**Kick-off memo: bench fraction collector**

Biochemistry labs run chromatography columns overnight and need the outflow shared among test tubes, unattended. We will build a fraction collector for them: about 400 a year, middle-priced. Cost matters, but not at the expense of lost samples.

**What it must do**
- Take 312 tubes in one load: 12 mm outside diameter, 65 to 155 mm long (one length per run). Filled tubes weigh up to 50 N.
- Move between tubes at 160 mm/s, with up to 0.15 kg of tubing and fittings on the outlet.
- Count drops. No drop may fall more than 20 mm before it enters its tube.
- Let the user set the height for a new tube length with one hand. The setting must hold without power.
- Send the flow to waste between runs and when power fails.
- Catch spills from broken or overfilled tubes, so that they can be tipped out at a sink.

**Where it lives**
- On a lab bench, under a shelf. Knobs, plugs and loose loops included, it may take 520 mm of width, 700 mm of depth and 550 mm of height. The mains cord and the customer's own hoses don't count.
- One person carries it empty: 16 kg at most.
- Buffer and salt splashes are normal. Users' fingers are close by while it runs.

**What it connects to**
- 1/16 inch capillary and 1/4-28 fittings from the column.
- A drain hose of 5 mm bore.
- A 9-pin D-sub for remote control.
- 230 V mains through an IEC 60320 C14 inlet, 40 W at most.
- Laboratory safety standard IEC 61010-1 applies.

**Who makes it**
We are a small instrument maker with a general machine shop, sheet-metal work, an electronics bench and final assembly. Outside firms offer moulding, casting, extrusion, gear cutting, woodworking, springs, printing and all usual finishes, and catalogue parts are easy to get.

**Design reasoning**

Axes: X across the machine, Y away from the user, Z up. Masses of sub-assemblies are estimates, to be weighed.

**1. What the brief loads**
- Tubes 15.2 mm apart one way, and 16.5 on average the other, fill a field of about 182 × 378 mm.
- The mouths of 65 and 155 mm tubes differ by 90 mm, so the height setting needs about that much travel.
- A user may force the height knob against its end with some 3 N m.
- An outlet that hits a tube takes the full push of a motor.

**2. The tubes stand still and the outlet travels**
A table moving this field under a fixed outlet sweeps 2 × 378 = 756 mm, more than the 700 allowed. A turntable of some 330 mm would fit, but it starts and stops 5 kg of open, filled tubes at every step. A travelling outlet moves about 2.3 kg, and no samples.

**3. Electrics above the liquid**
A control box under the tubes would lie where spills go. The housing therefore stands on four 14 mm stainless posts, 324 mm clear above the base, and the long sides stay open for loading. The base is 18 mm plywood under white laminate, about 2.3 kg; aluminium of that thickness would weigh 9.4 kg. Wood shrinks, so three disc springs under each post keep the joint tight, at an estimated 1.2 kN.

**4. Height: lift the gantry, not the samples**
Lifting the samples means 5 kg of filled tubes plus their holders. I lift the gantry's frame instead, about 4.8 kg with all that rides on it: two milled aluminium crossbars joined by two 9.5 mm rods.
- One knob turns a 6 mm shaft with two 20-tooth pinions of module 0.8, which climb teeth in both right-hand posts. A turn gives π × 16 = 50 mm, so the 95 mm travel takes under two turns. A pair of 2 mm pitch screws would take 48.
- Each bar slides in two bronze bushes on its right-hand post. The left posts pass through loose 18 mm holes, so they can't bind against the right-hand ones.
- Racks don't hold themselves. The weight turns the shaft with 47 N × 8 mm = 0.38 N m. A 71 N spring presses the knob on a cork ring of 21 mm mean radius; at a friction of 0.44 that holds 0.66 N m. The spring's force closes within the front bar.
- Dog-point screws in slots of the toothed posts stop both ends of the frame together.

**5. The long axis: a rod that guides and drives**
The bridge has its own motor, whose pinion runs on teeth cut in the right-hand rod. A belt would add pulleys and a tensioner to the frame.
- Two bushes, 125 mm over their outer faces, guide the bridge on this rod. An acetal fork floats on the left one, so the rods needn't be exactly parallel.
- Needed: 5 N of friction, 3 of them in the fork; another 3 N because the fork's drag twists the bushes; 2 N for the cable chain; and 6 N to accelerate at 1.6 m/s², twist included. That is about 16 N.
- Available: 0.26 N m / 8 mm = 32 N holding; I count on 70%, 22 N.

**6. The short axis: a light carriage on a belt**
Here a belt wins, because the motor stays off the carriage. A 0.15 N m motor on a 40 mm per turn pulley gives 0.15 / 0.00637 = 23.5 N peak and 16 N running. The 0.35 kg carriage and its chain need under 5 N. It runs on two 6 mm rods in three bushes.

**7. Reaching the last column under the knob's shaft**
The shaft lies 113 mm right of centre and the last tubes at 118, so a straight outlet would hit it. The guide tube is cranked by 49 mm and passes 3.3 mm under the shaft. Home is 10 mm left of the racks, over a gutter that hangs on the frame, follows its height and drains to the hose.

**8. Drops**
The capillary ends in a black PVC head. Drops fall through a glass sleeve, which pulls out for washing, and cross an infrared beam. A three-way valve falls back to waste without power.

**9. Holding 312 tubes**
Twelve racks of 2 × 13. Ribs leave a tube 0.45 mm of play 46 mm up, so a 155 mm tube leans about 1.5 mm at its mouth. Pegs in the tray locate the racks; a rack put in backwards stands visibly high. The tray is a closed pan and lifts off two pins.

**10. Fingers, splashes and mains**
A hood above and a pan below cover the bridge's pinion and belt; the slit for the carriage is 8.6 mm high. The end blocks are open at their outer sides, where the long rods leave gaps of about 5 mm. A stop button cuts 24 V to motors and valve. Chassis and cover are both earthed. An enclosed 50 W supply covers the 40 W.

**11. Cables and hoses**
A 20-way flat cable runs under the housing, hangs in a loop for the lift, and reaches the bridge through a 26-link chain. The capillary and the drop counter's lead share a 16-link chain to the carriage. A nut and ferrule in the bridge's end block take any pull on the free capillary.

**How it is made**
- Racks (4,800 a year) and tray: injection moulded polypropylene with 0.5° draft. Two slides form the racks' side windows.
- Housing, hood, deck, pan and trough: 5052 aluminium, laser cut and folded, with no tooling to pay for at 400 a year.
- Crossbars, drive block and carriage: milled 6061. Fork block: milled acetal.
- Posts and collars: turned stainless 303. Toothed posts and rod: hobbed, then ground, so that no burr meets a bush.
- Pinions: brass, turned and hobbed.
- Bought: motors, encoders, belt, pulley, idler, bushes, knob, valve, supply, inlet, keypad, display, chains, plugs and fasteners.

**Order of assembly**
1. Glue the laminate, set the posts in the base, tighten over the disc springs, stick on the feet.
2. Build the bridge: carriage on its rods, end blocks, deck, motors, belt, pan, drop head, capillary.
3. Close the frame round the bridge with the crossbars; add gutter, trough, board and hood.
4. Lower the frame over the posts, fit the stop screws, pinions and spring, pass the shaft through and pin it.
5. Fit the chassis. Tighten the post screws with the frame at the top, so that the posts take its spacing.
6. Plug in, close the cover, load tray and racks.

**Service:** four screws free the cover. With the hood off, each motor lifts out upward with its slotted plate. The capillary changes by hand.

**Check against the brief**
- 312 tubes: met. The outlet reaches every one, with 2 mm to spare at the right and at the front.
- Tube lengths: met. The head's underside can stand from 5 mm above a 65 mm tube to 10 mm above a 155 mm one.
- Drop fall: met, 16 mm with the head set 5 mm above the mouths, which every tube length allows. Set over 9 mm above them, it exceeds the 20 allowed, so a height scale must be added.
- 50 N of tubes: met; they rest through the tray on the base, and stress its plywood by under 0.4 MPa, where it bears over 20.
- 160 mm/s with 0.15 kg: force is sufficient by calculation; to be tested.
- Drop counting, and every drop in its own tube: to be tested.
- One-handed setting that holds: holding is met by calculation, 0.66 against 0.38 N m; cork friction to be tested, wet as well: below 0.26 the brake slips and needs a stronger spring. Raising takes about 1.15 N m, well within one hand's 3, and lowering 0.4, so the knob feels uneven. There is no height scale.
- Waste when idle or unpowered: met at the valve, whose waste port needs its own tube to a drain, not in the model yet. After a power cut a last drop may still hang over a tube; whether it falls in is to be tested. Liquid between valve and tip is dead volume and must be rinsed into the gutter.
- Spills: met for the tubes, by a closed tray 25 mm deep. Over 0.5 litres of room stay round racks and tubes, enough for 28 full long ones.
- Space: met with the bridge at home, about 465 × 632 × 470 mm with loops and plug, of 520 × 700 × 550; the body is 340 × 590 × 428. How far the capillary's loop swings out as the bridge travels must still be worked out.
- Mass: 12.5 kg estimated, perhaps 14 once every piece is weighed; met either way, against 16.
- Splashes and fingers: to be tested. The housing's floor has vents, and a hand can still reach the moving bridge and head, which push with up to 32 N. Their pressure on a finger must be worked out against IEC 61010-1, and the vents need baffles if splashes get in.
- Connections: met, by the valve's 1/4-28 ports, the gutter's barb, a D-sub 9 plug and a C14 inlet. 40 W and IEC 61010-1: to be tested.
- Price: not costed; quotes are needed before release.

**Trade-offs I accept:** wall cut-outs and corner seams of cover and hood need deburring by hand before coating. The base screws may need retightening as the wood settles; a key reaches them through the feet.

design.py (build123d, millimetres) builds the pieces and their assembly, and ends with product, the parts list, where each made piece names the folder of its shop programs. Part 1 of 4:

FILE: design.py
"""A housing with the electrics stands on four posts. A frame of two crossbars and two rods is wound up and down the posts by the knob.
The bridge drives itself along the frame's rods, and a belt moves the carriage with the drop head across it, over 312 tubes that stand still.
At home the head stands beside the racks, over a cup that drains to waste.
One energy chain carries the flat cable to the bridge, and a second one the capillary and the drop counter's lead to the carriage."""
import math
from functools import cache

from build123d import *


INCH = 25.4
LEAD, SMALL_LEAD = 0.5, 0.3  # lead-ins of seats, sockets and shaft ends
EDGE_BREAK = 0.3  # the programs break the cut edges that a hand meets by so much; they are drawn square
REAM_STOCK = 0.2
BUSH_PRESS = 0.04  # a bush is so much larger than its reamed seat
PITCH = {3: 0.5, 4: 0.7, 5: 0.8, 6: 1.0}  # ISO metric coarse threads
PASS = {3: 3.4, 4: 4.5, 5: 5.5, 6: 6.6}  # clearance holes
WASHER_T = {4: 0.8, 5: 1, 6: 1.6}  # ISO 7089
CLINCH = {3: (4.2, 6.3, 1.5), 5: (6.4, 8.7, 2)}  # self-clinching nuts: shank, body, height
THIN, THICK, BEND_R = 1.52, 1.9, 2  # the two sheet gauges, and the inside radius of their bends

# Base and posts
FOOT_D, FOOT_H, FOOT_BORE = 20, 4.5, 11  # a key reaches the post's screw through the foot
DISC_D, DISC_BORE, DISC_T, DISC_H, DISCS = 23, 8.2, 1, 1.2, 3  # disc springs, 1.7 high when free: 1.5 turns of the screw give 1.2 kN, and 1 kN stays when the board shrinks by 0.3
DISC_SEAT_T, DISC_GUIDE_D, DISC_GUIDE_L, DISC_SEAT_BORE = 1.4, 8, 5, 6.3  # their seat guides them and the washer, and carries the foot
BASE_WASHER = (30, 8.4, 1.5)  # the board bears 1.9 MPa over it, and 3.4 MPa under a collar
BASE_W, BASE_L, BASE_T, FACE_T, FACE_EDGE = 332, 582, 18, 1, 0.6  # the board, with laminate on its face and edges
CORE_W, CORE_L = BASE_W - 2 * FACE_T, BASE_L - 2 * FACE_T
DISC_Z = FOOT_H + DISC_SEAT_T
BASE_Z = DISC_Z + DISCS * DISC_H + BASE_WASHER[2]
BASE_TOP = BASE_Z + BASE_T + FACE_T
POST_D, POST_X, POST_Y, CLEAR_H = 14, 127.5, 274, 324
POST_THREAD, SPIGOT_THREAD = (15, 19), (8.5, 10)  # M6 in the upper and the lower end: depths of thread and of core hole
SPIGOT_D, SPIGOT_L, SPIGOT_HOLE = 10, 17.5, 10.5  # each post reaches down into the board, and ends 3 above the washer; 1.7 in the thinnest board when it has shrunk
KEY_D, KEY_L, KEY_Z = 3, 20, 14  # a cross pin in a slot of the board turns a rack post's teeth to the pinion within 0.2 degrees
KEY_SLOT, KEY_DEPTH = (KEY_D + 0.05, KEY_L + KEY_D), 3
COLLAR_D, COLLAR_T, COLLAR_FLOOR, COLLAR_SEAT, FOOT_COLLAR_BORE = 25, 3, 1.5, 14.1, 10.8
POST_Z, POST_L = BASE_TOP + COLLAR_FLOOR - SPIGOT_L, CLEAR_H - 2 * COLLAR_FLOOR + SPIGOT_L
POSTS = [(x, y) for x in (-POST_X, POST_X) for y in (-POST_Y, POST_Y)]
RACK_POSTS = POSTS[2:]

# Housing
COVER_W, COVER_L, COVER_H = 340, 590, 74
HOUSING_Z = BASE_TOP + CLEAR_H
COVER_TOP = HOUSING_Z + COVER_H
COVER_SCREW_X, COVER_SCREW_Z = 145, 14
SEAM = 0.2  # the cover's corner seams stay open
CHASSIS_W, CHASSIS_L = COVER_W - 2 * THIN - 1, COVER_L - 2 * THIN - 0.6
CHASSIS_RIM, CHASSIS_SIDE, CHASSIS_BACK = 24, 34, 48  # flanges: front and left, right, rear
TAB_Y, TAB_W = 270, 12  # the cover rests on four tabs of the chassis, with its holes before the nuts

# Gearing of lift and bridge
MODULE, TEETH, PRESSURE, BACKLASH = 0.8, 20, 20, 0.08
PINION_R, TOOTH_PITCH = MODULE * TEETH / 2, math.pi * MODULE
PINION_FACE, PINION_HUB_D, LIFT_HUB, BRIDGE_HUB, HUB_HOLE = 8, 13, 18, 8, 4
LIFT_D, SHAFT_D, FLAT = 6, 5, 0.5  # the knob's shaft, and the motors' shafts with the depth of their flats
LIFT_BORE, PINION_BORE = LIFT_D + 0.03, SHAFT_D + 0.03
MM_PER_DEGREE = math.radians(PINION_R)

# Lift frame
ROD_Z, ROD_X, ROD_D = BASE_TOP + 239, 159, 3 / 8 * INCH
RACK_ROD_D = 9.47  # ground after hobbing, so that no burr meets the bushes
BAR_L, BAR = 336, 25
LOBE_DROP, LOBE_TOP, LOBE_FOOT, LOBE_STEP, LOBE_R, BAR_CORNER = 65, 88, 72, 5.5, 5, 1  # inside corners keep the cutter's radius
BAR_INNER, BAR_OUTER = POST_Y - BAR / 2, POST_Y + BAR / 2
LIFT_X, LIFT_DROP = POST_X - POST_D / 2 + MODULE - PINION_R, 38.5
LIFT_Z = ROD_Z - LIFT_DROP
LIFT_DOWN, LIFT_UP = 80, 15
LIFT_GAPS = range(-36, 11)  # tooth gaps in the right-hand posts, counted from the pinion
LOOSE_D, POST_BUSH_D, POST_BUSH_L = 18, 18, 14  # the left posts run free; the right ones in bronze bushes, the upper one on a shoulder
GUIDE_D, GUIDE_L, GUIDE_FLANGE = 16, 17, (22, 1)  # the lower bush stops on its flange
POCKET_D, POCKET_DEPTH, JOURNAL_D = 19, 18, 10  # room for the pinion and seat of its bush
SOCKET_D, SOCKET_DEPTH, ROD_THREAD, ROD_DRILL = 9.6, 6, 14, 17
ROD_FLAT, KEYED_PLAY, KEYED_R = 3.5, 0.04, 1.5  # a flat on each end, so far from the axis, turns the rack rod's teeth to the pinion within 0.8 degrees
ROD_L = 2 * (BAR_INNER + SOCKET_DEPTH)
DOG_D, DOG_L, DOG_GAP, STOP_SCREW_L = 4, 3.25, 0.4, 20  # ISO 4028 M6: in each crossbar a dog point runs in a slot of the rack post, whose ends stop the lift
STOP_SLOT_W, STOP_SLOT_DEPTH = DOG_D + 0.4, 2
KNOB_D, KNOB_L, KNOB_FLUTES, KNOB_RING = 58, 25, 10, 42
KNOB_HUB_D, KNOB_HUB_L, KNOB_BORE, KNOB_PIN = 12, 20, 18, 8
CORK_D, CORK_BORE, CORK_T, CORK_GIVE, BUSH_FLANGE = 48, 36, 3, 0.1, 2  # the cork is drawn at its free thickness, and gives under the spring
KNOB_Y = -BAR_OUTER - CORK_T + CORK_GIVE
# The brake's spring stands on the inner face of the front crossbar and draws the knob onto the cork on its outer face, so that its force closes within that bar
SPRING_D, SPRING_WIRE, SPRING_COILS, SPRING_L, SPRING_FREE = 17.5, 1.8, 3, 14, 23
THRUST_WASHER, SHIM, SPRING_WASHER = (26, 14, 1.5), (20, 14, 1), (18, 6.4, 1.6)
SPRING_Y = -BAR_INNER + THRUST_WASHER[2] + SHIM[2]
SHAFT_FRONT, SHAFT_REAR = KNOB_Y - KNOB_BORE + 1, BAR_OUTER + BUSH_FLANGE + 1
CROSS_PIN_D, CROSS_PIN_L, HUB_PIN_Y = 2, 12, POST_Y - PINION_FACE / 2 - LIFT_HUB + HUB_HOLE  # a spring pin carries 6 N m
CROSS_PINS_Y = (KNOB_Y - KNOB_PIN, -HUB_PIN_Y, HUB_PIN_Y, SPRING_Y + SPRING_L + SPRING_WASHER[2] + CROSS_PIN_D / 2)  # in the knob, in both pinions and behind the spring

# Bridge, parked under the housing's far end; y from its middle, z from the rods
RING, OVERRUN = 3, 3  # cord of the rubber stop rings, and how far they lie beyond home
BLOCK_IN, BLOCK_OUT, BLOCK_L, BLOCK_LOW, DECK_Z = 125, 169, 84, -27, 9
BLOCK_FRONT = 80  # the drive block runs on toward the front: its bushes span 125, so that the bridge doesn't cock
SADDLE_W, SADDLE_Z, WELL_D = 42, -10, 16  # between a block's two lugs turns the pinion or pulley
BUSH_D, BUSH_L, ROD_FLANGE, FORK_W, FORK_DEPTH = INCH / 2, INCH / 2, (17.5, 1.6), 9.8, 17
FIX_Y, FIX_X, DOWEL_X, DOWEL_D, DOWEL_DEPTH = 31, 145, 132, 3, 8.5
PARK_Y = BAR_INNER - RING - ROD_FLANGE[1] - BLOCK_L / 2 - OVERRUN
BRIDGE_TRAVEL = PARK_Y + BAR_INNER - RING - ROD_FLANGE[1] - BLOCK_FRONT
BRIDGE_GAPS = range(-160, 5)  # tooth gaps in the right-hand rod, counted from the pinion
DECK_W, DECK_SKIRT, DECK_TOP = 80, 21.4, DECK_Z + THICK
GUARD_H, GUARD_FRONT, GUARD_LIP = 17.6, 59, 9  # a closed pan under the bridge; its front part is the shelf of the carriage's chain
RAIL_W, RAIL_H, RAIL_Y, RAIL_SCREWS = INCH / 4, 5 / 16 * INCH, -40.5, 200  # it guides that chain, and leaves a slit of 8.6 under the deck's skirt, too narrow for a finger
PILLAR_X, PILLAR_H = 92, 50
HOOD_W, HOOD_L, HOOD_TOP = 2 * BLOCK_OUT + 4, BLOCK_L, DECK_TOP + PILLAR_H + THIN
HOOD_H = HOOD_TOP - DECK_Z - 0.4
MOTOR_W, MOTOR_HOLES, MOTOR_PILOT, MOTOR_SHAFT = 42, 31, 22, 24  # NEMA 17
PLATE_L, PLATE_SLOT, MOTOR_Z = 76, 6, DECK_TOP + THICK  # each motor lifts out with its plate, whose slots set mesh or belt
DRIVE_HOLE, HEAD_HOLE = 25, 8  # the deck clears pinion or pulley, and the heads of the motor's screws
BRIDGE_MOTOR_X, BRIDGE_MOTOR_L = ROD_X - RACK_ROD_D / 2 + MODULE - PINION_R, 34
BELT_MOTOR_X, BELT_MOTOR_L = -143, 25
ENCODER_H, ENCODER_HOLES, ENCODER_EAR = 9, 32, 2.5
BELT_L, BELT_TURN, BELT_W, BELT_T, BELT_Z, PULLEY_D = 550, 40, 6, 1.2, -3, 12.2  # GT2, 20 teeth
IDLER_X, IDLER_W, IDLER_SLOT = BELT_MOTOR_X + (BELT_L - BELT_TURN) / 2, 9, 4
SPACER_D, SPACER_BORE, SPACER_L = 8, 5.2, DECK_Z - BELT_Z - IDLER_W / 2
SPACER_FLANGE, IDLER_WASHER = (5 / 8 * INCH, 2.5), (15, 5.3, 1.2)  # both span the slot, so that the screw's 4 kN press the deck with 30 MPa
CROSS_D, CROSS_Y, CROSS_Z, CROSS_SEAT, CROSS_DEPTH = 6, 14, -19, 6.03, 10
CROSS_L = 2 * (BLOCK_IN + CROSS_DEPTH) - 1

# Carriage and drop head
CARRIAGE_W, CARRIAGE_BACK, CARRIAGE_T, CORNER_R, HOLLOW_R = 35, 35, 14, 2, 5
CARRIAGE_BUSH, CARRIAGE_BUSH_L, CARRIAGE_FLANGE = 9, 10, (12, 1.5)
CARRIAGE_TOP = CROSS_Z + CARRIAGE_T / 2
HOME_X = -(BLOCK_IN - RING - CARRIAGE_FLANGE[1] - CARRIAGE_W / 2 - OVERRUN)
LUG_X, LUG_W, LUG_T, LUG_TOP, LUG_R = -9.5, 16, 9, 6.5, 1
CLAMP_H, CLAMP_SCREWS = 17, 10.4
TUBE_X, TUBE_Y, NOSE, NOSE_FOOT, NECK_Y = -4, -66, 9, -30, -24  # the carriage's nose holds the guide tube in front of the bridge, where fingers reach the capillary's nut
NOSE_GROOVE, NOSE_LOW = (-GUARD_FRONT - 1.5, RAIL_Y + RAIL_W / 2 + 1), -17.5  # the nose passes over the shelf, the chain's lower run and the rail
TUBE_D, TUBE_WALL, TUBE_R, TUBE_CRANK, TUBE_TURN, TUBE_FALL, TUBE_TIP = INCH / 4, 2.1, 12, 49, 65, 26, 22  # it stalls either motor unbent
TUBE_SEAT, SEAT_FLOOR, TUBE_FLAT, TUBE_FLAT_L = 6.4, 2, 0.7, 5  # each end of the tube stops on a shoulder, with the set screw on a flat
PORT_DEPTH, PORT_THREAD, NUT_IN = 8, 6.5, 5  # M6 flat-bottom port for 1/16 inch tubing: a nut and ferrule clamp the capillary in the nose, and again in the drive block
FERRULE_R, FERRULE_FOOT, FERRULE_CONE, FERRULE_TAPER = 2.3, 1.5, 4, 0.25
TUBE_TOP = CARRIAGE_TOP - PORT_DEPTH - SEAT_FLOOR
TUBE_SCREW_Z, TUBE_SCREW_REACH = (TUBE_TOP + NOSE_FOOT) / 2, 8.5
HEAD_L, HEAD_W, HEAD_H, HEAD_SCREW_Z, BEAM_D, BEAM_Z = 30, 17, 25, 21, 3.1, 4.5
GLASS_D, GLASS_BORE, HEAD_ROOM_H, GLASS_NOTCH = 11, 9, 14, (6, 2.5)  # the drops fall through a glass sleeve, which is gripped in the notch and pulled out to be washed
HEAD_ROOM_D, GLASS_CORD, GLASS_GROOVE, GLASS_RING_Z = GLASS_D + 0.2, 1.5, (13.4, 2.1), 10.5  # an O-ring, squeezed by a fifth, holds it
DIODE_X, RECESS_W, LEG_X, LEG_PITCH, LEG_TOP, WIRE_D = 10.6, 6, 13, INCH / 10, 10.5, 1  # each diode is potted in a recess with its legs and joints, behind a clear window that is flush with the bore
OUTLET_D, FUNNEL_D, OUTLET_L = 1.7, 3.2, 3  # a funnel in the head centres the capillary; its ferrule is swaged on 94 from the tip, which then stands out so far
HEAD_Z = TUBE_TOP - TUBE_FALL - TUBE_TIP - SEAT_FLOOR - HEAD_ROOM_H
HEAD_SOCKET, HEAD_SOCKET_Y = (6, 11, 22), -67  # the drop counter unplugs at the nose
CUP_X = round(HOME_X + TUBE_X + TUBE_CRANK * math.cos(math.radians(TUBE_TURN)))  # the waste cup lies under the outlet at home, left of the racks
CUP_L, CUP_Z = round(BAR_OUTER - PARK_Y - TUBE_Y - TUBE_CRANK * math.sin(math.radians(TUBE_TURN))), HEAD_Z - 0.5  # it hangs on the far crossbar, so its rim stays 2 under the head at any height
CUP_W, CUP_BORE, CUP_RIM, CUP_FRONT, CUP_RUN, CUP_FALL, CUP_BEVEL = 16, INCH / 2, -1.5, 8.5, 78, 8, 28  # its round floor falls by 8 degrees to the drain
CUP_SCREWS, DRAIN_Z, DRAIN_THREAD = [(x, -5.5) for x in (-4, 4)], -14.5, (7, 18)
HANGER_W, HANGER_T, HANGER_ENDS, HANGER_SCREWS_Z, BARB_HOLE = 20, 3.04, (CUP_Z - 23.5, 11), (-6, 6), 10
FLAG_FOOT, FLAG_W, FLAG_H, FLAG_REACH, FLAG_HOLE_Y, FLAG_HOLES = 16, 14, 15, 22, 9, (4, 12)
FIX_THREAD, SMALL_THREAD = (13, 16), (8, 10)  # depths of thread and of core hole
CARRIAGE_FLAG = (-CARRIAGE_W / 2, 21)
BAR_FLAG = (80, 3)  # on the far crossbar
GATE_HOLES, GATE_BASE = 19, 3.2
CARRIAGE_GATE = (HOME_X + CARRIAGE_FLAG[0] + OVERRUN, CARRIAGE_FLAG[1])
BRIDGE_GATE = (BAR_FLAG[0], POST_Y + BAR_FLAG[1] - FLAG_FOOT - FLAG_REACH + OVERRUN - PARK_Y)
GATE_NUTS = [(CARRIAGE_GATE[0], CARRIAGE_GATE[1] + s * GATE_HOLES / 2) for s in (-1, 1)], [(BRIDGE_GATE[0] + s * GATE_HOLES / 2, BRIDGE_GATE[1]) for s in (-1, 1)]

# Energy chains; z from the rods
CHAIN_R, LINK, END_L, END_FLOOR = 15, 10, 18, 2  # bend radius, pitch, and the end brackets
RIBBON_W, RIBBON_T, CLAMP_BITE = 26, 0.9, 0.2  # the adhesive clamps spring open by the bite
GRIP_W, GRIP_L, GRIP_H, GRIP_HOLES = 44, 10, 5, 34  # these bars grip the flat cable at both ends of the lift's loop, and two of them carry the trough
GRIP_PAD, GRIP_SQUEEZE = (RIBBON_W, 6, 2), 0.4  # a rubber pad in each bar's groove presses the cable with 150 N once the bar is screwed down
GRIP_GROOVE = GRIP_PAD[2] + RIBBON_T - GRIP_SQUEEZE
TROUGH_W, TROUGH_H, TROUGH_FRONT, TROUGH_SCREWS_Y = 52, 10, 24, (-3.5, 7.5)  # it stands out from the far crossbar, and the bridge passes round it
TROUGH_Z = BAR / 2 + GRIP_H
BRIDGE_CHAIN_W, BRIDGE_CHAIN_H, BRIDGE_LINKS, BRIDGE_CHAIN_FOOT, END_SCREW = 35, 10, 26, 48, 13  # 200 of it stand free with the bridge at the front; its links open, so that the flat cable is laid in with its plugs on
CHAIN_PILLAR_X, CHAIN_PILLAR_Y, CHAIN_PILLAR_H, CHAIN_PLATE_T = 32, 26, 35, 3.04
CHAIN_PLATE_TOP, BRIDGE_CHAIN_HEAD = DECK_TOP + CHAIN_PILLAR_H + CHAIN_PLATE_T, CHAIN_PILLAR_Y + END_SCREW
TUNNEL_W, TUNNEL_H = TROUGH_W + 6, 25
CROSS_CHAIN_W, CROSS_CHAIN_H, CROSS_LINKS, CROSS_CHAIN_Y, CROSS_END_SCREWS = 11, 8, 16, -50, (5, 13)  # its links are split, so that the capillary is pressed in by hand
CROSS_CHAIN_FOOT, CROSS_CHAIN_HEAD = -23, -31  # where it ends on the shelf and on the carriage's pad; its loop stops short of the guide rod
PAD_W, PAD_TOP = CROSS_CHAIN_W + 1, BLOCK_LOW + 2 * CHAIN_R
CAPILLARY_D, LEAD_D, LINE_Z = INCH / 16, 2.4, BLOCK_LOW + CROSS_CHAIN_H / 2
CAPILLARY_Y, LEAD_Y = CROSS_CHAIN_Y - 2, CROSS_CHAIN_Y + 1.5
TUBE_CLIPS_X = (95, 55, 15)  # open clips hold both lines on the shelf
PORT_Z, PASSAGE_D, PASSAGE_L = -20, 4, 33  # the capillary enters through the drive block, well in front of the gear; a pull on its free loop ends at the nut there

# Tray and racks: 12 racks of 2 x 13 tubes of 12 mm
TRAY_X, TRAY_Y, TRAY_W, TRAY_L, TRAY_H, TRAY_EAR = 36, -7.5, 225, 402, 27, 14
TRAY_FLOOR, TRAY_WALL, TRAY_DRAFT = 2.2, 2.4, 0.5  # it has no opening, and holds 1.8 litres beside the racks
RACKS, RACK_PITCH, COLUMNS, TUBE_PITCH, RACK_X = 12, 33, 13, 15.2, 26.5
RACK_W, RACK_H, RACK_WALL, RACK_WEB, RACK_FLARE, RACK_DRAFT = 32.6, 62, 1.6, 1.1, 19, 0.5
SLOT_W, SLOT_H, SLOT_Z, DRAIN_D = 4.6, 24, 44, 6
NOTCH_W, NOTCH_DEPTH, SPINE_DROP = 7, 14, 4
RIB_W, RIB_CIRCLE = 3.6, 12.1  # a low hollow rib on each wall of a cell guides the tube: the mouth of a 155 long one leans 2 at most
CELL_W = RACK_W / 2 - RACK_WALL - RACK_WEB / 2
ROW_Y = (CELL_W + RACK_WEB) / 2
RACKS_Y = [TRAY_Y + (k - (RACKS - 1) / 2) * RACK_PITCH for k in range(RACKS)]
PEG_D, PEG_TIP, PEG_SHANK, PEG_H, PEG_PLAY = 4.8, 1.4, 3, 8, 0.25  # two pointed pegs in the tray catch each rack from 2.4 aside; turned round, it stands on them
PEG_SPAN, PEG_BOSS_D = (COLUMNS - 2) * TUBE_PITCH, 8
PIN_D, PIN_L, PIN_SEAT, PIN_DEPTH = 6, 20, 6.2, 12  # the tray drops over two pins
PIN_SOCKET, FUNNEL_H, FUNNEL_ANGLE, PIN_SLOT = PIN_D + 0.3, 5, 30, 2  # closed funnels catch them from 3 aside; the far one is oblong
TRAY_PINS = [(136, RACKS_Y[0]), (136, RACKS_Y[-1])]
SPRUE_SINK, SPRUE_RAMP = 0.6, 1.5  # the sprue is trimmed within a pocket, so that tray and racks stand flat
TRAY_SPRUE_POCKET, RACK_SPRUE_POCKET, RACK_SPRUE_X = 7, 5, TUBE_PITCH / 2  # across their floors; the rack's lies under a crossing of the webs

# Electrics; z from the housing's or deck's underside
BOARD_T, BOARD_INSET, STANDOFF_D, STANDOFF_H = 1.6, 4, 4.2, 8
MAIN_W, MAIN_L, MAIN_Y, MAIN_PROPS = 140, 100, 105, 60  # two more screws in the middle bear the push on the sockets
MAIN_SOCKETS = {"flat": (0, -42), "supply": (46, 43), "stop": (22, 43), "valve": (52, -42), "remote": (62, 0), "display": (-62, 22), "keypad": (-62, -14)}
JUNCTION_W, JUNCTION_L, JUNCTION_Y, JUNCTION_RISE, JUNCTION_PROPS = 130, 44, -6, 25, 62  # it stands above the trough
JUNCTION_SOCKETS = {"flat": (0, 13), "belt motor": (-52, 3), "belt encoder": (-38, 3), "carriage gate": (-24, 3), "drop": (45, -15), "bridge gate": (24, 3), "bridge encoder": (38, 3), "bridge motor": (52, 3)}
SOCKET_H, FLAT_SOCKET_H, KEYPAD_SOCKET_H, SUPPLY_SOCKET_H, DROP_SOCKET_H = 10, 14, 17, 16.5, 8
SUPPLY_PIN_PITCH, SUPPLY_PIN_HOLE = 3.96, 1.7  # JST VH
GROMMET_HOLE, SKIRT_HOLE, SKIRT_SLOT = 14, 8, 3.5  # the plugs of valve, gate and drop counter, 11.3 over their corners at most, pass the hole, and a slit grommet follows; in the skirt the lead is slid in from the edge
DECK_GROMMETS, SKIRT_GROMMET_Z = [(-100, 14), (114, -24)], -2
RIBBON_SLOT, RIBBON_SLOT_Y, RIBBON_CLAMPS_Y, CHASSIS_GRIP_Y = (46, 16), 35, (95, 185), 279  # the flat cable's plug, 30 x 6, passes the slot with its grommet in
LIFT_LOOP_R, LIFT_LOOP_Z = 12, -24  # the flat cable's slack for the lift hangs behind the far crossbar
SUPPLY_X, SUPPLY_Y, SUPPLY_HOLES = 65, 215, 55
INLET_X, INLET_Z, INLET_W, INLET_H, INLET_HOLES = -60, 24, 47.5, 27.5, 60  # IEC 60320 C14 module
EARTH, COVER_EARTH, LUG_STOCK, LOCK_T, EARTH_NUT_H = (-12, 262), (0, 60), 0.8, 0.5, 3.2
GLAND_Y, GLAND_Z = 70, 19
VALVE_Y, VALVE_Z, VALVE_HOLES, VALVE_LEAD_Y = 140, 42, 16, 180
PANEL_Z, STOP_Y, KEYPAD_Y, KEYPAD_L, DISPLAY_Y = 45, -150, -40, 170, 110
KEYPAD_TAIL_Y, TAIL_SLOT = 36, (8, 27)  # the tail's plug, 20.5 x 5 over its latch, passes a slot beyond the keys, which the keypad then seals
DISPLAY_WINDOW, DISPLAY_HOLES, DISPLAY_RISE = (84, 20), (108, 29), 10  # the standard 2 x 20 character module
VENT_L, VENT_W, VENT_PITCH, VENTS = 24, 3, 8, 10
CHASSIS_VENTS = (-80, SUPPLY_Y - 20)

PLUG_T, PLUG_L, PLUG_W = 15, 40, 31
PLUG_AT, PLUG_TURN = (-27, -72), (25, -6, -31)

X, Y, Z = Vector(1, 0, 0), Vector(0, 1, 0), Vector(0, 0, 1)
CUT = Mode.SUBTRACT


# Features that many pieces share; each adds to the part that is being built

def box(xs, ys, zs, mode=Mode.ADD):
    with Locations([(sum(xs) / 2, sum(ys) / 2, sum(zs) / 2)]):
        Box(*(abs(b - a) for a, b in (xs, ys, zs)), mode=mode)


def boss(d, at, way, length, mode=Mode.ADD):
    with Locations(Plane(at, z_dir=way)):
        Cylinder(d / 2, length, align=(Align.CENTER, Align.CENTER, Align.MIN), mode=mode)


def turned(profile, at=(0, 0, 0), way=Z, mode=Mode.ADD):
    """Revolves (radius, length) points about the line from at along way."""
    frame = Plane(at, z_dir=way)
    with BuildSketch(Plane(at, x_dir=frame.x_dir, z_dir=-frame.y_dir)) as section:
        with BuildLine():
            Polyline(*profile, close=True)
        make_face()
    revolve(section.sketch, Axis(at, way), mode=mode)


def point(d):
    """Length of a 118 degree drill's point."""
    return d / 2 / math.tan(math.radians(59))


def seat(d, at, way, depth, lead=LEAD, end="flat"):
    """A bore with a lead-in, which ends flat, in the pilot hole beyond the reamer's reach, or in a second lead-in."""
    r, pilot = d / 2, round(d - REAM_STOCK, 1)
    far = {"flat": [(r, depth), (0, depth)], "reamed": [(r, depth), (pilot / 2, depth), (pilot / 2, depth + 1), (0, depth + 1 + point(pilot))],
           "lead": [(r, depth - lead), (r + lead, depth), (0, depth)]}[end]
    turned([(0, 0), (r + lead, 0), (r, lead), *far], at, way, CUT)


def tapped(m, at, way, thread, drilled):
    core = m - PITCH[m]
    turned([(0, 0), (m / 2 + SMALL_LEAD, 0), (m / 2, SMALL_LEAD), (m / 2, thread), (core / 2, thread), (core / 2, drilled), (0, drilled + point(core))], at, way, CUT)


def port(at, way, through):
    """A flat-bottom port for the capillary's nut, and the hole through its floor."""
    core = 6 - PITCH[6]
    turned([(0, 0), (3 + SMALL_LEAD, 0), (3, SMALL_LEAD), (3, PORT_THREAD), (core / 2, PORT_THREAD), (core / 2, PORT_DEPTH), (0, PORT_DEPTH)], at, way, CUT)
    boss(OUTLET_D, at, way, through, CUT)


def bar(d, length):
    turned([(0, 0), (d / 2 - LEAD, 0), (d / 2, LEAD), (d / 2, length - LEAD), (d / 2 - LEAD, length), (0, length)])


def holes(d, places, plane=Plane.XY, depth=2 * THICK):
    """Holes through a sheet that lies at the plane."""
    with BuildSketch(plane) as pattern:
        with Locations(*places):
            Circle(d / 2)
    extrude(pattern.sketch, depth, both=True, mode=CUT)


def window(at, w, h, plane=Plane.XY, r=1, count=1, pitch=0, depth=2 * THICK):
    with BuildSketch(plane) as pattern:
        with Locations(at), GridLocations(pitch, 0, count, 1):
            SlotOverall(max(w, h), min(w, h), rotation=90 * (h > w)) if 2 * r >= min(w, h) else RectangleRounded(w, h, r)
    extrude(pattern.sketch, depth, both=True, mode=CUT)


def flange(way, reach, height, t, bend, wall=None, up=1):
    """A flange on a sheet whose outside lies at z = 0. Its outside stands reach from the origin along way; bend and wall are their spans along the edge."""
    along, outer = Y if abs(way.X) else X, BEND_R + t
    centre = way * (reach - outer) + Z * up * outer
    with BuildSketch(Plane(centre + along * bend[0], x_dir=way, z_dir=way.cross(-Z * up))) as corner:
        Circle(outer)
        Circle(BEND_R, mode=CUT)
        Rectangle(outer, outer, align=(Align.MIN, Align.MIN), mode=Mode.INTERSECT)
    extrude(corner.sketch, bend[1] - bend[0], dir=along)
    across = [v * (way.X + way.Y) for v in (reach - t, reach)]
    box(*((across, wall or bend) if abs(way.X) else (wall or bend, across)), (up * outer, up * height))


def span(length):
    return -length / 2, length / 2


def lid(width, length, height):
    """A folded box, open below, with its top at z = 0; the end walls cover the edges of the side walls."""
    outer = BEND_R + THIN
    box(span(width - 2 * outer), span(length - 2 * outer), (-THIN, 0))
    for s in (-1, 1):
        flange(X * s, width / 2, height, THIN, span(length - 2 * outer - 2 * THIN), span(length - 2 * THIN - 2 * SEAM), up=-1)
        flange(Y * s, length / 2, height, THIN, span(width), up=-1)
    holes(THIN, grid(width - 2 * outer, length - 2 * outer - THIN), depth=THIN)


def grid(a, b, at=(0, 0)):
    return [(at[0] + s * a / 2, at[1] + t * b / 2) for s in (-1, 1) for t in (-1, 1)]


def rack_teeth(d, gaps):
    """Tooth gaps at these heights in the -x side of an upright bar."""
    slope, line = math.tan(math.radians(PRESSURE)), -d / 2 + MODULE
    root, mouth = TOOTH_PITCH / 4 - 1.25 * MODULE * slope, TOOTH_PITCH / 4 + 1.2 * MODULE * slope
    gap = (-1.2 * MODULE, -mouth), (1.25 * MODULE, -root), (1.25 * MODULE, root), (-1.2 * MODULE, mouth)
    with BuildSketch(Plane.XZ.offset(-d / 2)) as cutter:
        Polygon((-d, gaps[0]), *[(line + u, z + v) for z in gaps for u, v in gap], (-d, gaps[-1]), align=None)
    extrude(cutter.sketch, d, dir=-Y, mode=CUT, clean=False)


def polar(r, degrees):
    return r * math.cos(math.radians(degrees)), r * math.sin(math.radians(degrees))


# Stand

def make_base():
    with BuildPart() as base:
        box(span(CORE_W), span(CORE_L), (0, BASE_T))
        for x, y in POSTS:
            boss(SPIGOT_HOLE, (x, y, 0), Z, BASE_T, CUT)
        for place in RACK_POSTS:
            window(place, *KEY_SLOT, Plane.XY.offset(BASE_T), r=KEY_D, depth=KEY_DEPTH)
        for x, y in TRAY_PINS:
            boss(PIN_SEAT, (x, y, BASE_T), -Z, PIN_DEPTH - FACE_T, CUT)
    return base.part


def make_side_edging():
    with BuildPart() as strip:
        box(span(CORE_L), (0, FACE_T), span(BASE_T))
    return strip.part


def make_end_edging():
    """It covers the ends of the side strips, and is trimmed to a bevel at both corners."""
    with BuildPart() as strip:
        with BuildSketch():
            Trapezoid(BASE_W, FACE_T, 45, align=(Align.CENTER, Align.MIN))
        extrude(amount=BASE_T / 2, both=True)
    return strip.part


def base_outline():
    with BuildSketch() as outline:
        Rectangle(BASE_W, BASE_L)
        chamfer(outline.vertices(), FACE_T)
    return outline.sketch


def make_base_face():
    with BuildPart() as face:
        extrude(base_outline(), FACE_T)
        chamfer(face.edges().group_by(Axis.Z)[-1], FACE_EDGE)
        holes(SPIGOT_HOLE + LEAD, POSTS)
        for place in RACK_POSTS:
            window(place, KEY_SLOT[0] + LEAD, KEY_SLOT[1], r=KEY_D)
        holes(PIN_SEAT + SMALL_LEAD, TRAY_PINS)
    return face.part


def collar(bore):
    with BuildPart() as part:
        turned([(0, 0), (COLLAR_D / 2, 0), (COLLAR_D / 2, COLLAR_T - LEAD), (COLLAR_D / 2 - LEAD, COLLAR_T), (0, COLLAR_T)])
        seat(COLLAR_SEAT, (0, 0, COLLAR_T), -Z, COLLAR_T - COLLAR_FLOOR, lead=SMALL_LEAD)
        Hole(bore / 2)
    return part.part


def make_collar():
    return collar(PASS[6])


def make_foot_collar():
    return collar(FOOT_COLLAR_BORE)


def make_spring_seat():
    bore, guide, top = DISC_SEAT_BORE / 2, DISC_GUIDE_D / 2, DISC_SEAT_T + DISC_GUIDE_L
    with BuildPart() as part:
        turned([(bore, 0), (FOOT_D / 2, 0), (FOOT_D / 2, DISC_SEAT_T), (guide, DISC_SEAT_T), (guide, top - SMALL_LEAD), (guide - SMALL_LEAD, top), (bore, top)])
    return part.part


@cache
def make_post():
    r, spigot = POST_D / 2, SPIGOT_D / 2
    with BuildPart() as post:
        turned([(0, 0), (spigot - LEAD, 0), (spigot, LEAD), (spigot, SPIGOT_L), (r - SMALL_LEAD, SPIGOT_L), (r, SPIGOT_L + SMALL_LEAD), (r, POST_L - LEAD), (r - LEAD, POST_L), (0, POST_L)])
        tapped(6, (0, 0, 0), Z, *SPIGOT_THREAD)
        tapped(6, (0, 0, POST_L), -Z, *POST_THREAD)
    return post.part


POST_GAPS = [LIFT_Z - POST_Z + k * TOOTH_PITCH for k in LIFT_GAPS]
STOP_SLOT_Z, STOP_SLOT_L = LIFT_Z - POST_Z + (LIFT_UP - LIFT_DOWN) / 2, LIFT_UP + LIFT_DOWN + DOG_D


def make_rack_post():
    with BuildPart() as post:
        add(make_post())
        boss(KEY_D, (0, -SPIGOT_D / 2, KEY_Z), Y, SPIGOT_D, CUT)
        window((0, STOP_SLOT_Z), STOP_SLOT_W, STOP_SLOT_L, wall_x(POST_D / 2), r=STOP_SLOT_W, depth=STOP_SLOT_DEPTH)
        rack_teeth(POST_D, POST_GAPS)
    return post.part


def wall_y(y, z=0):
    """The plane of a front or rear wall: its x and y are the product's x and z."""
    return Plane((0, y, z), x_dir=X, z_dir=-Y)


def wall_x(x, z=0):
    """The plane of a side wall: its x and y are the product's y and z."""
    return Plane((x, 0, z), x_dir=Y, z_dir=X)


COVER_SCREWS = [(s * COVER_SCREW_X, COVER_SCREW_Z) for s in (-1, 1)]
MAIN_HOLES = [*grid(MAIN_W - 2 * BOARD_INSET, MAIN_L - 2 * BOARD_INSET), *[(0, y) for y in span(MAIN_PROPS)]]
MAIN_STANDOFFS = [(x, y + MAIN_Y) for x, y in MAIN_HOLES]
SUPPLY_SCREWS = [(SUPPLY_X + s * SUPPLY_HOLES / 2, SUPPLY_Y) for s in (-1, 1)]
INLET_SCREWS = [(INLET_X + s * INLET_HOLES / 2, INLET_Z) for s in (-1, 1)]
VALVE_SCREWS = [(VALVE_Y + s * VALVE_HOLES / 2, VALVE_Z) for s in (-1, 1)]
DISPLAY_STANDOFFS = grid(*DISPLAY_HOLES, (DISPLAY_Y, PANEL_Z))
CHASSIS_GRIP_SCREWS = [(x, CHASSIS_GRIP_Y) for x in span(GRIP_HOLES)]


def make_chassis():
    outer = BEND_R + THICK
    floor_w, floor_l = CHASSIS_W - 2 * outer, CHASSIS_L - 2 * outer
    with BuildPart() as chassis:
        box(span(floor_w), span(floor_l), (0, THICK))
        for way, height in ((-X, CHASSIS_RIM), (X, CHASSIS_SIDE)):
            flange(way, CHASSIS_W / 2, height, THICK, span(2 * (TAB_Y - TAB_W)))
        with BuildSketch():
            with GridLocations(0, 2 * TAB_Y, 1, 2):
                RectangleRounded(COVER_W, TAB_W, 1)
        extrude(amount=THICK)
        for way, height in ((-Y, CHASSIS_RIM), (Y, CHASSIS_BACK)):
            flange(way, CHASSIS_L / 2, height, THICK, span(floor_w - 2 * THICK))
            holes(CLINCH[5][0], COVER_SCREWS, wall_y(way.Y * CHASSIS_L / 2))
        holes(PASS[6], POSTS)
        holes(STANDOFF_D, MAIN_STANDOFFS)
        holes(PASS[3], SUPPLY_SCREWS)
        holes(4, [EARTH])
        holes(CLINCH[3][0], CHASSIS_GRIP_SCREWS)
        window((0, RIBBON_SLOT_Y), *RIBBON_SLOT, r=RIBBON_SLOT[1])
        window(CHASSIS_VENTS, VENT_W, VENT_L, r=VENT_W / 2, count=VENTS, pitch=VENT_PITCH)
        window((INLET_X, INLET_Z), INLET_W, INLET_H, wall_y(CHASSIS_L / 2))
        holes(CLINCH[3][0], INLET_SCREWS, wall_y(CHASSIS_L / 2))
        holes(12.2, [(GLAND_Y, GLAND_Z)], wall_x(CHASSIS_W / 2))
    return chassis.part


def make_cover():
    front, rear = wall_y(-COVER_L / 2, -COVER_H), wall_y(COVER_L / 2, -COVER_H)
    left, right = wall_x(-COVER_W / 2, -COVER_H), wall_x(COVER_W / 2, -COVER_H)
    with BuildPart() as cover:
        lid(COVER_W, COVER_L, COVER_H)
        for wall in (front, rear):
            holes(PASS[5], COVER_SCREWS, wall)
        # Notches for tabs, inlet and gland, vents, and the openings of valve, keys and display
        for wall in (left, right):
            window((0, 0), TAB_W + 2, 2 * THICK, wall, r=0.5, count=2, pitch=2 * TAB_Y)
        window((INLET_X, 0), INLET_HOLES + 14, 2 * (INLET_Z + 18), rear, r=3)
        window((SUPPLY_X, CHASSIS_BACK + 9), VENT_W, VENT_L / 2, rear, r=VENT_W / 2, count=VENTS, pitch=VENT_PITCH)
        holes(4, [COVER_EARTH], rear)
        window((GLAND_Y, 0), 22, 2 * (GLAND_Z + 11), right, r=11)
        holes(PASS[3], VALVE_SCREWS, right)
        holes(GROMMET_HOLE, [(VALVE_LEAD_Y, VALVE_Z)], right)
        holes(16.2, [(STOP_Y, PANEL_Z)], left)
        window((KEYPAD_TAIL_Y, PANEL_Z), *TAIL_SLOT, left, r=1.5)
        window((DISPLAY_Y, PANEL_Z), *DISPLAY_WINDOW, left)
        holes(STANDOFF_D, DISPLAY_STANDOFFS, left)
    return cover.part


def tray_funnels(wall=0):
    """The room for the base's two pins under the tray; with wall, the bosses over it."""
    spread = 2 * FUNNEL_H * math.tan(math.radians(FUNNEL_ANGLE))
    with BuildPart() as funnels:
        for (x, y), play in zip(TRAY_PINS, (0, PIN_SLOT)):
            for d, height, taper in ((PIN_SOCKET + spread, FUNNEL_H, FUNNEL_ANGLE), (PIN_SOCKET, PIN_L - PIN_DEPTH + LEAD + wall, 1 if wall else 0)):
                with BuildSketch() as section:
                    with Locations((x - TRAY_X, y - TRAY_Y)):
                        SlotCenterToCenter(play, d + 2 * wall, rotation=90) if play else Circle(d / 2 + wall)
                extrude(section.sketch, height, taper=taper)
    return funnels.part


def sprue_pocket(d, x=0, z=0):
    """The room round a sprue's root; raised by the wall, the swelling over it."""
    with BuildPart() as pocket:
        turned([(0, 0), (d / 2 + SPRUE_RAMP, 0), (d / 2, SPRUE_SINK), (0, SPRUE_SINK)], (x, 0, z))
    return pocket.part


@cache
def make_tray():
    lean = 2 * (TRAY_H - TRAY_FLOOR) * math.tan(math.radians(TRAY_DRAFT))
    with BuildPart() as tray:
        with BuildSketch():
            Rectangle(TRAY_W, TRAY_L)
            with GridLocations(TRAY_W - TRAY_WALL, 0, 2, 1):
                Rectangle(TRAY_WALL, TRAY_L + 2 * TRAY_EAR)
        extrude(amount=TRAY_H, taper=TRAY_DRAFT)
        ends = tray.edges().group_by(Axis.Z)[-1].filter_by(Axis.X).group_by(Axis.Y)
        fillet(ends[0] + ends[-1], 3)
        with BuildSketch(Plane.XY.offset(TRAY_H)):
            RectangleRounded(TRAY_W - 2 * TRAY_WALL + lean, TRAY_L - 2 * TRAY_WALL + lean, 1.5)
        extrude(amount=TRAY_FLOOR - TRAY_H, taper=TRAY_DRAFT, mode=CUT)
        fillet(tray.faces().filter_by(Plane.XY).sort_by(Axis.Z)[1].edges(), 0.8)
        for y in RACKS_Y:
            for x in span(PEG_SPAN):
                turned([(0, 0), (PEG_D / 2, 0), (PEG_D / 2 - 0.05, PEG_SHANK), (PEG_TIP / 2, PEG_H), (0, PEG_H)], (RACK_X - TRAY_X + x, y - TRAY_Y, TRAY_FLOOR))
        add(tray_funnels(2))
        add(tray_funnels(), mode=CUT)
        add(sprue_pocket(TRAY_SPRUE_POCKET), mode=CUT)
    return tray.part


RACK_LEAN = RACK_H * math.tan(math.radians(RACK_DRAFT))
RACK_LEFT, RACK_RIGHT = -COLUMNS * TUBE_PITCH / 2 + RACK_WEB / 2 - RACK_WALL, COLUMNS * TUBE_PITCH / 2 + RACK_WEB / 2


@cache
def rack_outside():
    with BuildPart() as outside:
        for z, left, right, width in ((0, RACK_LEFT + RACK_LEAN, RACK_RIGHT + RACK_FLARE, RACK_W - 2 * RACK_LEAN), (RACK_H, RACK_LEFT, RACK_RIGHT, RACK_W)):
            with BuildSketch(Plane.XY.offset(z)):
                with Locations(((left + right) / 2, 0)):
                    Rectangle(right - left, width)
        loft(ruled=True)
        r = PEG_D / 2 + PEG_PLAY
        for x in span(PEG_SPAN):
            turned([(0, 0), (r + LEAD, 0), (r, 2 * LEAD), (r - 0.05, PEG_SHANK + LEAD), (PEG_TIP / 2 + PEG_PLAY, PEG_H + LEAD), (0, PEG_H + LEAD)], (x, 0, 0), mode=CUT)
        add(sprue_pocket(RACK_SPRUE_POCKET, RACK_SPRUE_X), mode=CUT)
    return outside.part


def rack_cells():
    """The room for the tubes: square cells with a rib on each wall, less the bosses over the tray's pegs and the swelling over the sprue."""
    depth = RACK_H - RACK_WALL
    with BuildPart() as ribs:
        with BuildSketch(Plane.XY.offset(RACK_H)):
            for turn in (0, 90):
                Rectangle(TUBE_PITCH, RIB_W, rotation=turn)
        extrude(amount=-depth, taper=-RACK_DRAFT)
        turned([(0, RACK_WALL), (RIB_CIRCLE / 2, RACK_WALL), (RIB_CIRCLE / 2 + depth * math.tan(math.radians(RACK_DRAFT)), RACK_H), (0, RACK_H)], mode=CUT)
    with BuildPart() as cell:
        with BuildSketch(Plane.XY.offset(RACK_H)):
            Rectangle(TUBE_PITCH - RACK_WEB, CELL_W)
        extrude(amount=-depth, taper=RACK_DRAFT)
        add(ribs.part, mode=CUT)
    with BuildPart() as cells:
        with GridLocations(TUBE_PITCH, 2 * ROW_Y, COLUMNS, 2):
            add(cell.part)
        for x in span(PEG_SPAN):
            turned([(0, 0), (PEG_BOSS_D / 2, 0), (PEG_BOSS_D / 2 - 0.1, PEG_SHANK + 1), (PEG_BOSS_D / 2 - 1, PEG_H + 1), (0, PEG_H + 1)], (x, 0, 0), mode=CUT)
        add(sprue_pocket(RACK_SPRUE_POCKET, RACK_SPRUE_X, RACK_WALL), mode=CUT)
    return cells.part


@cache
def rack_shell():
    """The rack before its side slots: two rows of cells, and the two long walls run on as feet at the flared end."""
    with BuildPart() as rack:
        add(rack_outside())
        add(rack_cells(), mode=CUT)
        with BuildSketch(Plane.XY.offset(RACK_H)):
            with Locations((RACK_RIGHT + RACK_FLARE, 0)):
                Rectangle(2 * RACK_FLARE, RACK_W - 2 * RACK_WALL)
        extrude(amount=-RACK_H, taper=RACK_DRAFT, mode=CUT)
        # Notches leave ribs on the walls and a row of cross-shaped posts between the tubes
        with BuildSketch(Plane.YZ):
            with Locations((0, RACK_H)):
                with GridLocations(2 * ROW_Y, 0, 2, 1):
                    Trapezoid(NOTCH_W, NOTCH_DEPTH, 88, align=(Align.CENTER, Align.MIN), rotation=180)
                Rectangle(2 * ROW_Y, 2 * SPINE_DROP)
        extrude(amount=(COLUMNS - 1) * TUBE_PITCH / 2, both=True, mode=CUT)
        with BuildSketch(Plane.XZ):
            with Locations((0, RACK_H)), GridLocations(TUBE_PITCH, 0, COLUMNS, 1):
                Trapezoid(NOTCH_W, NOTCH_DEPTH, 88, align=(Align.CENTER, Align.MIN), rotation=180)
        extrude(amount=ROW_Y, both=True, mode=CUT)
        with BuildSketch():  # each tube's round end centres in a drain hole
            with GridLocations(TUBE_PITCH, 2 * ROW_Y, COLUMNS, 2):
                Circle(DRAIN_D / 2)
        extrude(amount=RACK_WALL, taper=-3, mode=CUT)
    return rack.part


def rack_slots(y):
    """One slot for each tube, through which its filling is seen."""
    with BuildSketch(wall_y(y)) as slots:
        with Locations((0, SLOT_Z)), GridLocations(TUBE_PITCH, 0, COLUMNS, 1):
            RectangleRounded(SLOT_W, SLOT_H, 1.5)
    return slots.sketch


def make_rack():
    with BuildPart() as rack:
        add(rack_shell())
        for s in (-1, 1):
            extrude(rack_slots(s * ROW_Y), RACK_W / 2, dir=Y * s, mode=CUT)
    return rack.part


# Lift frame

def crossbar_outline():
    low, taper = -BAR / 2 - LOBE_DROP, (LOBE_TOP - LOBE_FOOT) / 2 / LOBE_DROP
    inside = [(LIFT_X - LOBE_TOP / 2, -BAR / 2), (LIFT_X + LOBE_TOP / 2 - taper * LOBE_STEP, -BAR / 2 - LOBE_STEP)]
    with BuildSketch(Plane.XZ) as outline:
        Polygon((-BAR_L / 2, BAR / 2), (-BAR_L / 2, -BAR / 2), inside[0], (LIFT_X - LOBE_FOOT / 2, low), (LIFT_X + LOBE_FOOT / 2, low), inside[1], (BAR_L / 2, -BAR / 2), (BAR_L / 2, BAR / 2), align=None)
        hollow = lambda v: any(math.dist((v.X, v.Y), p) < 0.01 for p in inside)
        corners = outline.vertices()
        fillet([v for v in corners if not hollow(v)], BAR_CORNER)
        fillet([v for v in outline.vertices() if hollow(v)], LOBE_R)
    return outline.sketch


KEYED_SOCKET = (RACK_ROD_D / 2 + ROD_FLAT + KEYED_PLAY, RACK_ROD_D + KEYED_PLAY)
KEYED_X = ROD_X + (RACK_ROD_D / 2 - ROD_FLAT) / 2


def keyed_socket(y, lead=0):
    """The outline of the rack rod's socket in a crossbar's face; one of its walls bears on the rod's flat."""
    with BuildSketch(wall_y(y)) as socket:
        with Locations((KEYED_X, 0)):
            RectangleRounded(*(size + 2 * lead for size in KEYED_SOCKET), KEYED_R + lead)
    return socket.sketch


def crossbar(inward):
    """One end of the frame; rods and pinion enter from the side that faces inward."""
    with BuildPart() as bar_:
        extrude(crossbar_outline(), BAR / 2, both=True)
        face = inward.Y * BAR / 2
        seat(SOCKET_D, (-ROD_X, face, 0), -inward, SOCKET_DEPTH)
        extrude(keyed_socket(face), SOCKET_DEPTH, dir=-inward, mode=CUT)
        loft([keyed_socket(face, LEAD).face(), keyed_socket(face - inward.Y * LEAD).face()], ruled=True, mode=CUT)
        for x in (-ROD_X, ROD_X):
            boss(PASS[5], (x, face, 0), -inward, BAR, CUT)
        seat(POCKET_D, (LIFT_X, face, -LIFT_DROP), -inward, POCKET_DEPTH)
        seat(JOURNAL_D, (LIFT_X, -face, -LIFT_DROP), inward, BAR - POCKET_DEPTH)
        seat(GUIDE_D, (POST_X, 0, -BAR / 2 - LOBE_DROP), Z, BAR + LOBE_DROP)
        seat(POST_BUSH_D, (POST_X, 0, BAR / 2), -Z, POST_BUSH_L + LEAD)
        seat(LOOSE_D, (-POST_X, 0, BAR / 2), -Z, BAR)
        boss(6, (POST_X, 0, -LIFT_DROP), X, LOBE_TOP / 2, CUT)  # thread of the stop screw
    return bar_.part


def make_front_crossbar():
    return crossbar(Y)

BAR_FLAG_SCREWS = [(BAR_FLAG[0] + FLAG_HOLE_Y, BAR_FLAG[1] - d) for d in FLAG_HOLES]
TROUGH_SCREWS = [(x, y) for y in TROUGH_SCREWS_Y for x in span(GRIP_HOLES)]


def make_rear_crossbar():
    with BuildPart() as bar_:
        add(crossbar(-Y))
        for x, y in BAR_FLAG_SCREWS + TROUGH_SCREWS:
            tapped(3, (x, y, BAR / 2), -Z, *SMALL_THREAD)
        for z in HANGER_SCREWS_Z:
            tapped(3, (CUP_X, BAR / 2, z), -Y, *SMALL_THREAD)
    return bar_.part


def make_waste_cup():
    """A gutter that drains through its far end; the origin is the centre of its round front end, under the outlet."""
    floor = Plane.XY.rotated((-CUP_FALL, 0, 0))
    with BuildPart() as cup:
        box(span(CUP_W), (-CUP_FRONT, CUP_L), (-CUP_L, CUP_RIM))
        for slope in (CUP_FALL, CUP_BEVEL):
            split(bisect_by=Plane.XY.rotated((-slope, 0, 0)).offset(-CUP_W / 2))
        with BuildSketch(floor) as mouth:
            with Locations((0, CUP_RUN / 2)):
                SlotCenterToCenter(CUP_RUN, CUP_BORE, rotation=90)
        extrude(amount=CUP_L, mode=CUT)
        revolve(split(mouth.sketch, Plane.YZ, mode=Mode.PRIVATE), Axis((0, 0, 0), floor.y_dir), mode=CUT)
        tapped(6, (0, CUP_L, DRAIN_Z), -Y, *DRAIN_THREAD)
        for x, z in CUP_SCREWS:
            tapped(3, (x, CUP_L, z), -Y, *SMALL_THREAD)
    return cup.part


def make_cup_hanger():
    """Its y counts up from the long rods."""
    with BuildPart() as hanger:
        with BuildSketch():
            with Locations((0, sum(HANGER_ENDS) / 2)):
                RectangleRounded(HANGER_W, HANGER_ENDS[1] - HANGER_ENDS[0], CORNER_R)
        extrude(amount=HANGER_T)
        holes(PASS[3], [(0, z) for z in HANGER_SCREWS_Z] + [(x, CUP_Z + z) for x, z in CUP_SCREWS])
        holes(BARB_HOLE, [(0, CUP_Z + DRAIN_Z)])
    return hanger.part


def long_rod(d):
    with BuildPart() as rod:
        bar(d, ROD_L)
        tapped(5, (0, 0, 0), Z, ROD_THREAD, ROD_DRILL)
        tapped(5, (0, 0, ROD_L), -Z, ROD_THREAD, ROD_DRILL)
    return rod.part


def make_guide_rod():
    return long_rod(ROD_D)


ROD_GAPS = [ROD_L / 2 + PARK_Y + k * TOOTH_PITCH for k in BRIDGE_GAPS]
ROD_FLAT_L = SOCKET_DEPTH + SMALL_LEAD


def make_rack_rod():
    with BuildPart() as rod:
        add(long_rod(RACK_ROD_D))
        for ends in ((0, ROD_FLAT_L), (ROD_L - ROD_FLAT_L, ROD_L)):
            box((-ROD_D, -ROD_FLAT), span(ROD_D), ends, CUT)
        rack_teeth(RACK_ROD_D, ROD_GAPS)
    return rod.part


TROUGH_NUTS = [(x, BRIDGE_CHAIN_FOOT - END_SCREW) for x in span(GRIP_HOLES)]


def make_trough():
    """The lower run of the bridge's chain lies in it, and the flat cable comes back along its underside."""
    ends = TROUGH_FRONT, BAR_OUTER
    with BuildPart() as trough:
        box(span(TROUGH_W - 2 * (BEND_R + THIN)), ends, (0, THIN))
        for s in (-1, 1):
            flange(X * s, TROUGH_W / 2, TROUGH_H, THIN, ends)
        fillet([e for e in trough.edges().filter_by(Axis.X).group_by(Axis.Z)[-1]], 2)
        holes(PASS[3], [(x, POST_Y + y) for x, y in TROUGH_SCREWS])
        holes(CLINCH[3][0], TROUGH_NUTS)
    return trough.part


def make_ribbon_grip():
    with BuildPart() as grip:
        with BuildSketch():
            RectangleRounded(GRIP_W, GRIP_L, CORNER_R)
        extrude(amount=GRIP_H)
        box(span(RIBBON_W + 0.5), span(GRIP_L), (GRIP_H - GRIP_GROOVE, GRIP_H), CUT)
        holes(PASS[3], [(x, 0) for x in span(GRIP_HOLES)], depth=GRIP_H)
    return grip.part


SHAFT_L = SHAFT_REAR - SHAFT_FRONT


def make_lift_shaft():
    with BuildPart() as shaft:
        bar(LIFT_D, SHAFT_L)
        holes(CROSS_PIN_D, [(0, y - SHAFT_FRONT) for y in CROSS_PINS_Y], wall_x(0), depth=LIFT_D)
    return shaft.part


def pinion(hub, bore, pinned):
    """Involute teeth about z = 0, and the hub below them with a cross pin along x, or a set screw on -x."""
    base_r, root_r, tip_r = PINION_R * math.cos(math.radians(PRESSURE)), PINION_R - 1.25 * MODULE, PINION_R + MODULE
    involute = lambda r: math.degrees(math.tan(a := math.acos(base_r / r)) - a)
    half = lambda r: math.degrees((TOOTH_PITCH / 2 - BACKLASH) / 2 / PINION_R) + involute(PINION_R) - involute(r)
    with BuildPart() as gear:
        with BuildSketch() as teeth:
            with BuildLine():
                for k in range(TEETH):
                    mid = 360 * k / TEETH
                    for s in (-1, 1):
                        Line(polar(root_r, mid + s * half(base_r)), polar(base_r, mid + s * half(base_r)))
                        ThreePointArc(*[polar(r, mid + s * half(r)) for r in (base_r, (base_r + tip_r) / 2, tip_r)])
                    ThreePointArc(*[polar(tip_r, mid + s * half(tip_r)) for s in (-1, 0, 1)])
                    ThreePointArc(polar(root_r, mid + half(base_r)), polar(root_r, mid + 180 / TEETH), polar(root_r, mid + 360 / TEETH - half(base_r)))
            make_face()
        extrude(amount=PINION_FACE / 2, both=True)
        end = -PINION_FACE / 2 - hub
        turned([(0, end), (PINION_HUB_D / 2 - LEAD, end), (PINION_HUB_D / 2, end + LEAD), (PINION_HUB_D / 2, 0), (0, 0)])
        seat(bore, (0, 0, end), Z, PINION_FACE + hub, lead=SMALL_LEAD, end="lead")
        if pinned:
            holes(CROSS_PIN_D, [(0, end + HUB_HOLE)], wall_x(0), depth=PINION_HUB_D)
        else:
            boss(3, (0, 0, end + HUB_HOLE), -X, PINION_HUB_D, CUT)
    return gear.part


def make_lift_pinion():
    return pinion(LIFT_HUB, LIFT_BORE, pinned=True)


def make_bridge_pinion():
    return pinion(BRIDGE_HUB, PINION_BORE, pinned=False)


def ring(outside, bore, length):
    with BuildPart() as part:
        with BuildSketch():
            Circle(outside / 2)
            Circle(bore / 2, mode=CUT)
        extrude(amount=length)
    return part.part


def make_friction_washer():
    return ring(CORK_D, CORK_BORE, CORK_T)


def make_brake_spring():
    return ring(SPRING_D, SPRING_D - 2 * SPRING_WIRE, SPRING_L)


# Bridge

JUNCTION_HOLES = [*grid(JUNCTION_W - 2 * BOARD_INSET, JUNCTION_L - 2 * BOARD_INSET), *[(x, JUNCTION_L / 2 - BOARD_INSET) for x in span(JUNCTION_PROPS)]]
JUNCTION_STANDOFFS = [(x, y + JUNCTION_Y) for x, y in JUNCTION_HOLES]
MOTOR_SCREWS = [p for x in (BRIDGE_MOTOR_X, BELT_MOTOR_X) for p in grid(MOTOR_HOLES, MOTOR_HOLES, (x, 0))]
PILLARS = [(-PILLAR_X, -10), (PILLAR_X, -10)]
CHAIN_PILLARS = [(x, CHAIN_PILLAR_Y) for x in span(2 * CHAIN_PILLAR_X)]
SHELF_NUTS = [(CROSS_CHAIN_FOOT + d, CROSS_CHAIN_Y) for d in CROSS_END_SCREWS]
RAIL_HOLES = [(x, RAIL_Y) for x in span(RAIL_SCREWS)]
CLAMP_HOLES = [(LUG_X, BELT_Z + v) for v in span(CLAMP_SCREWS)]
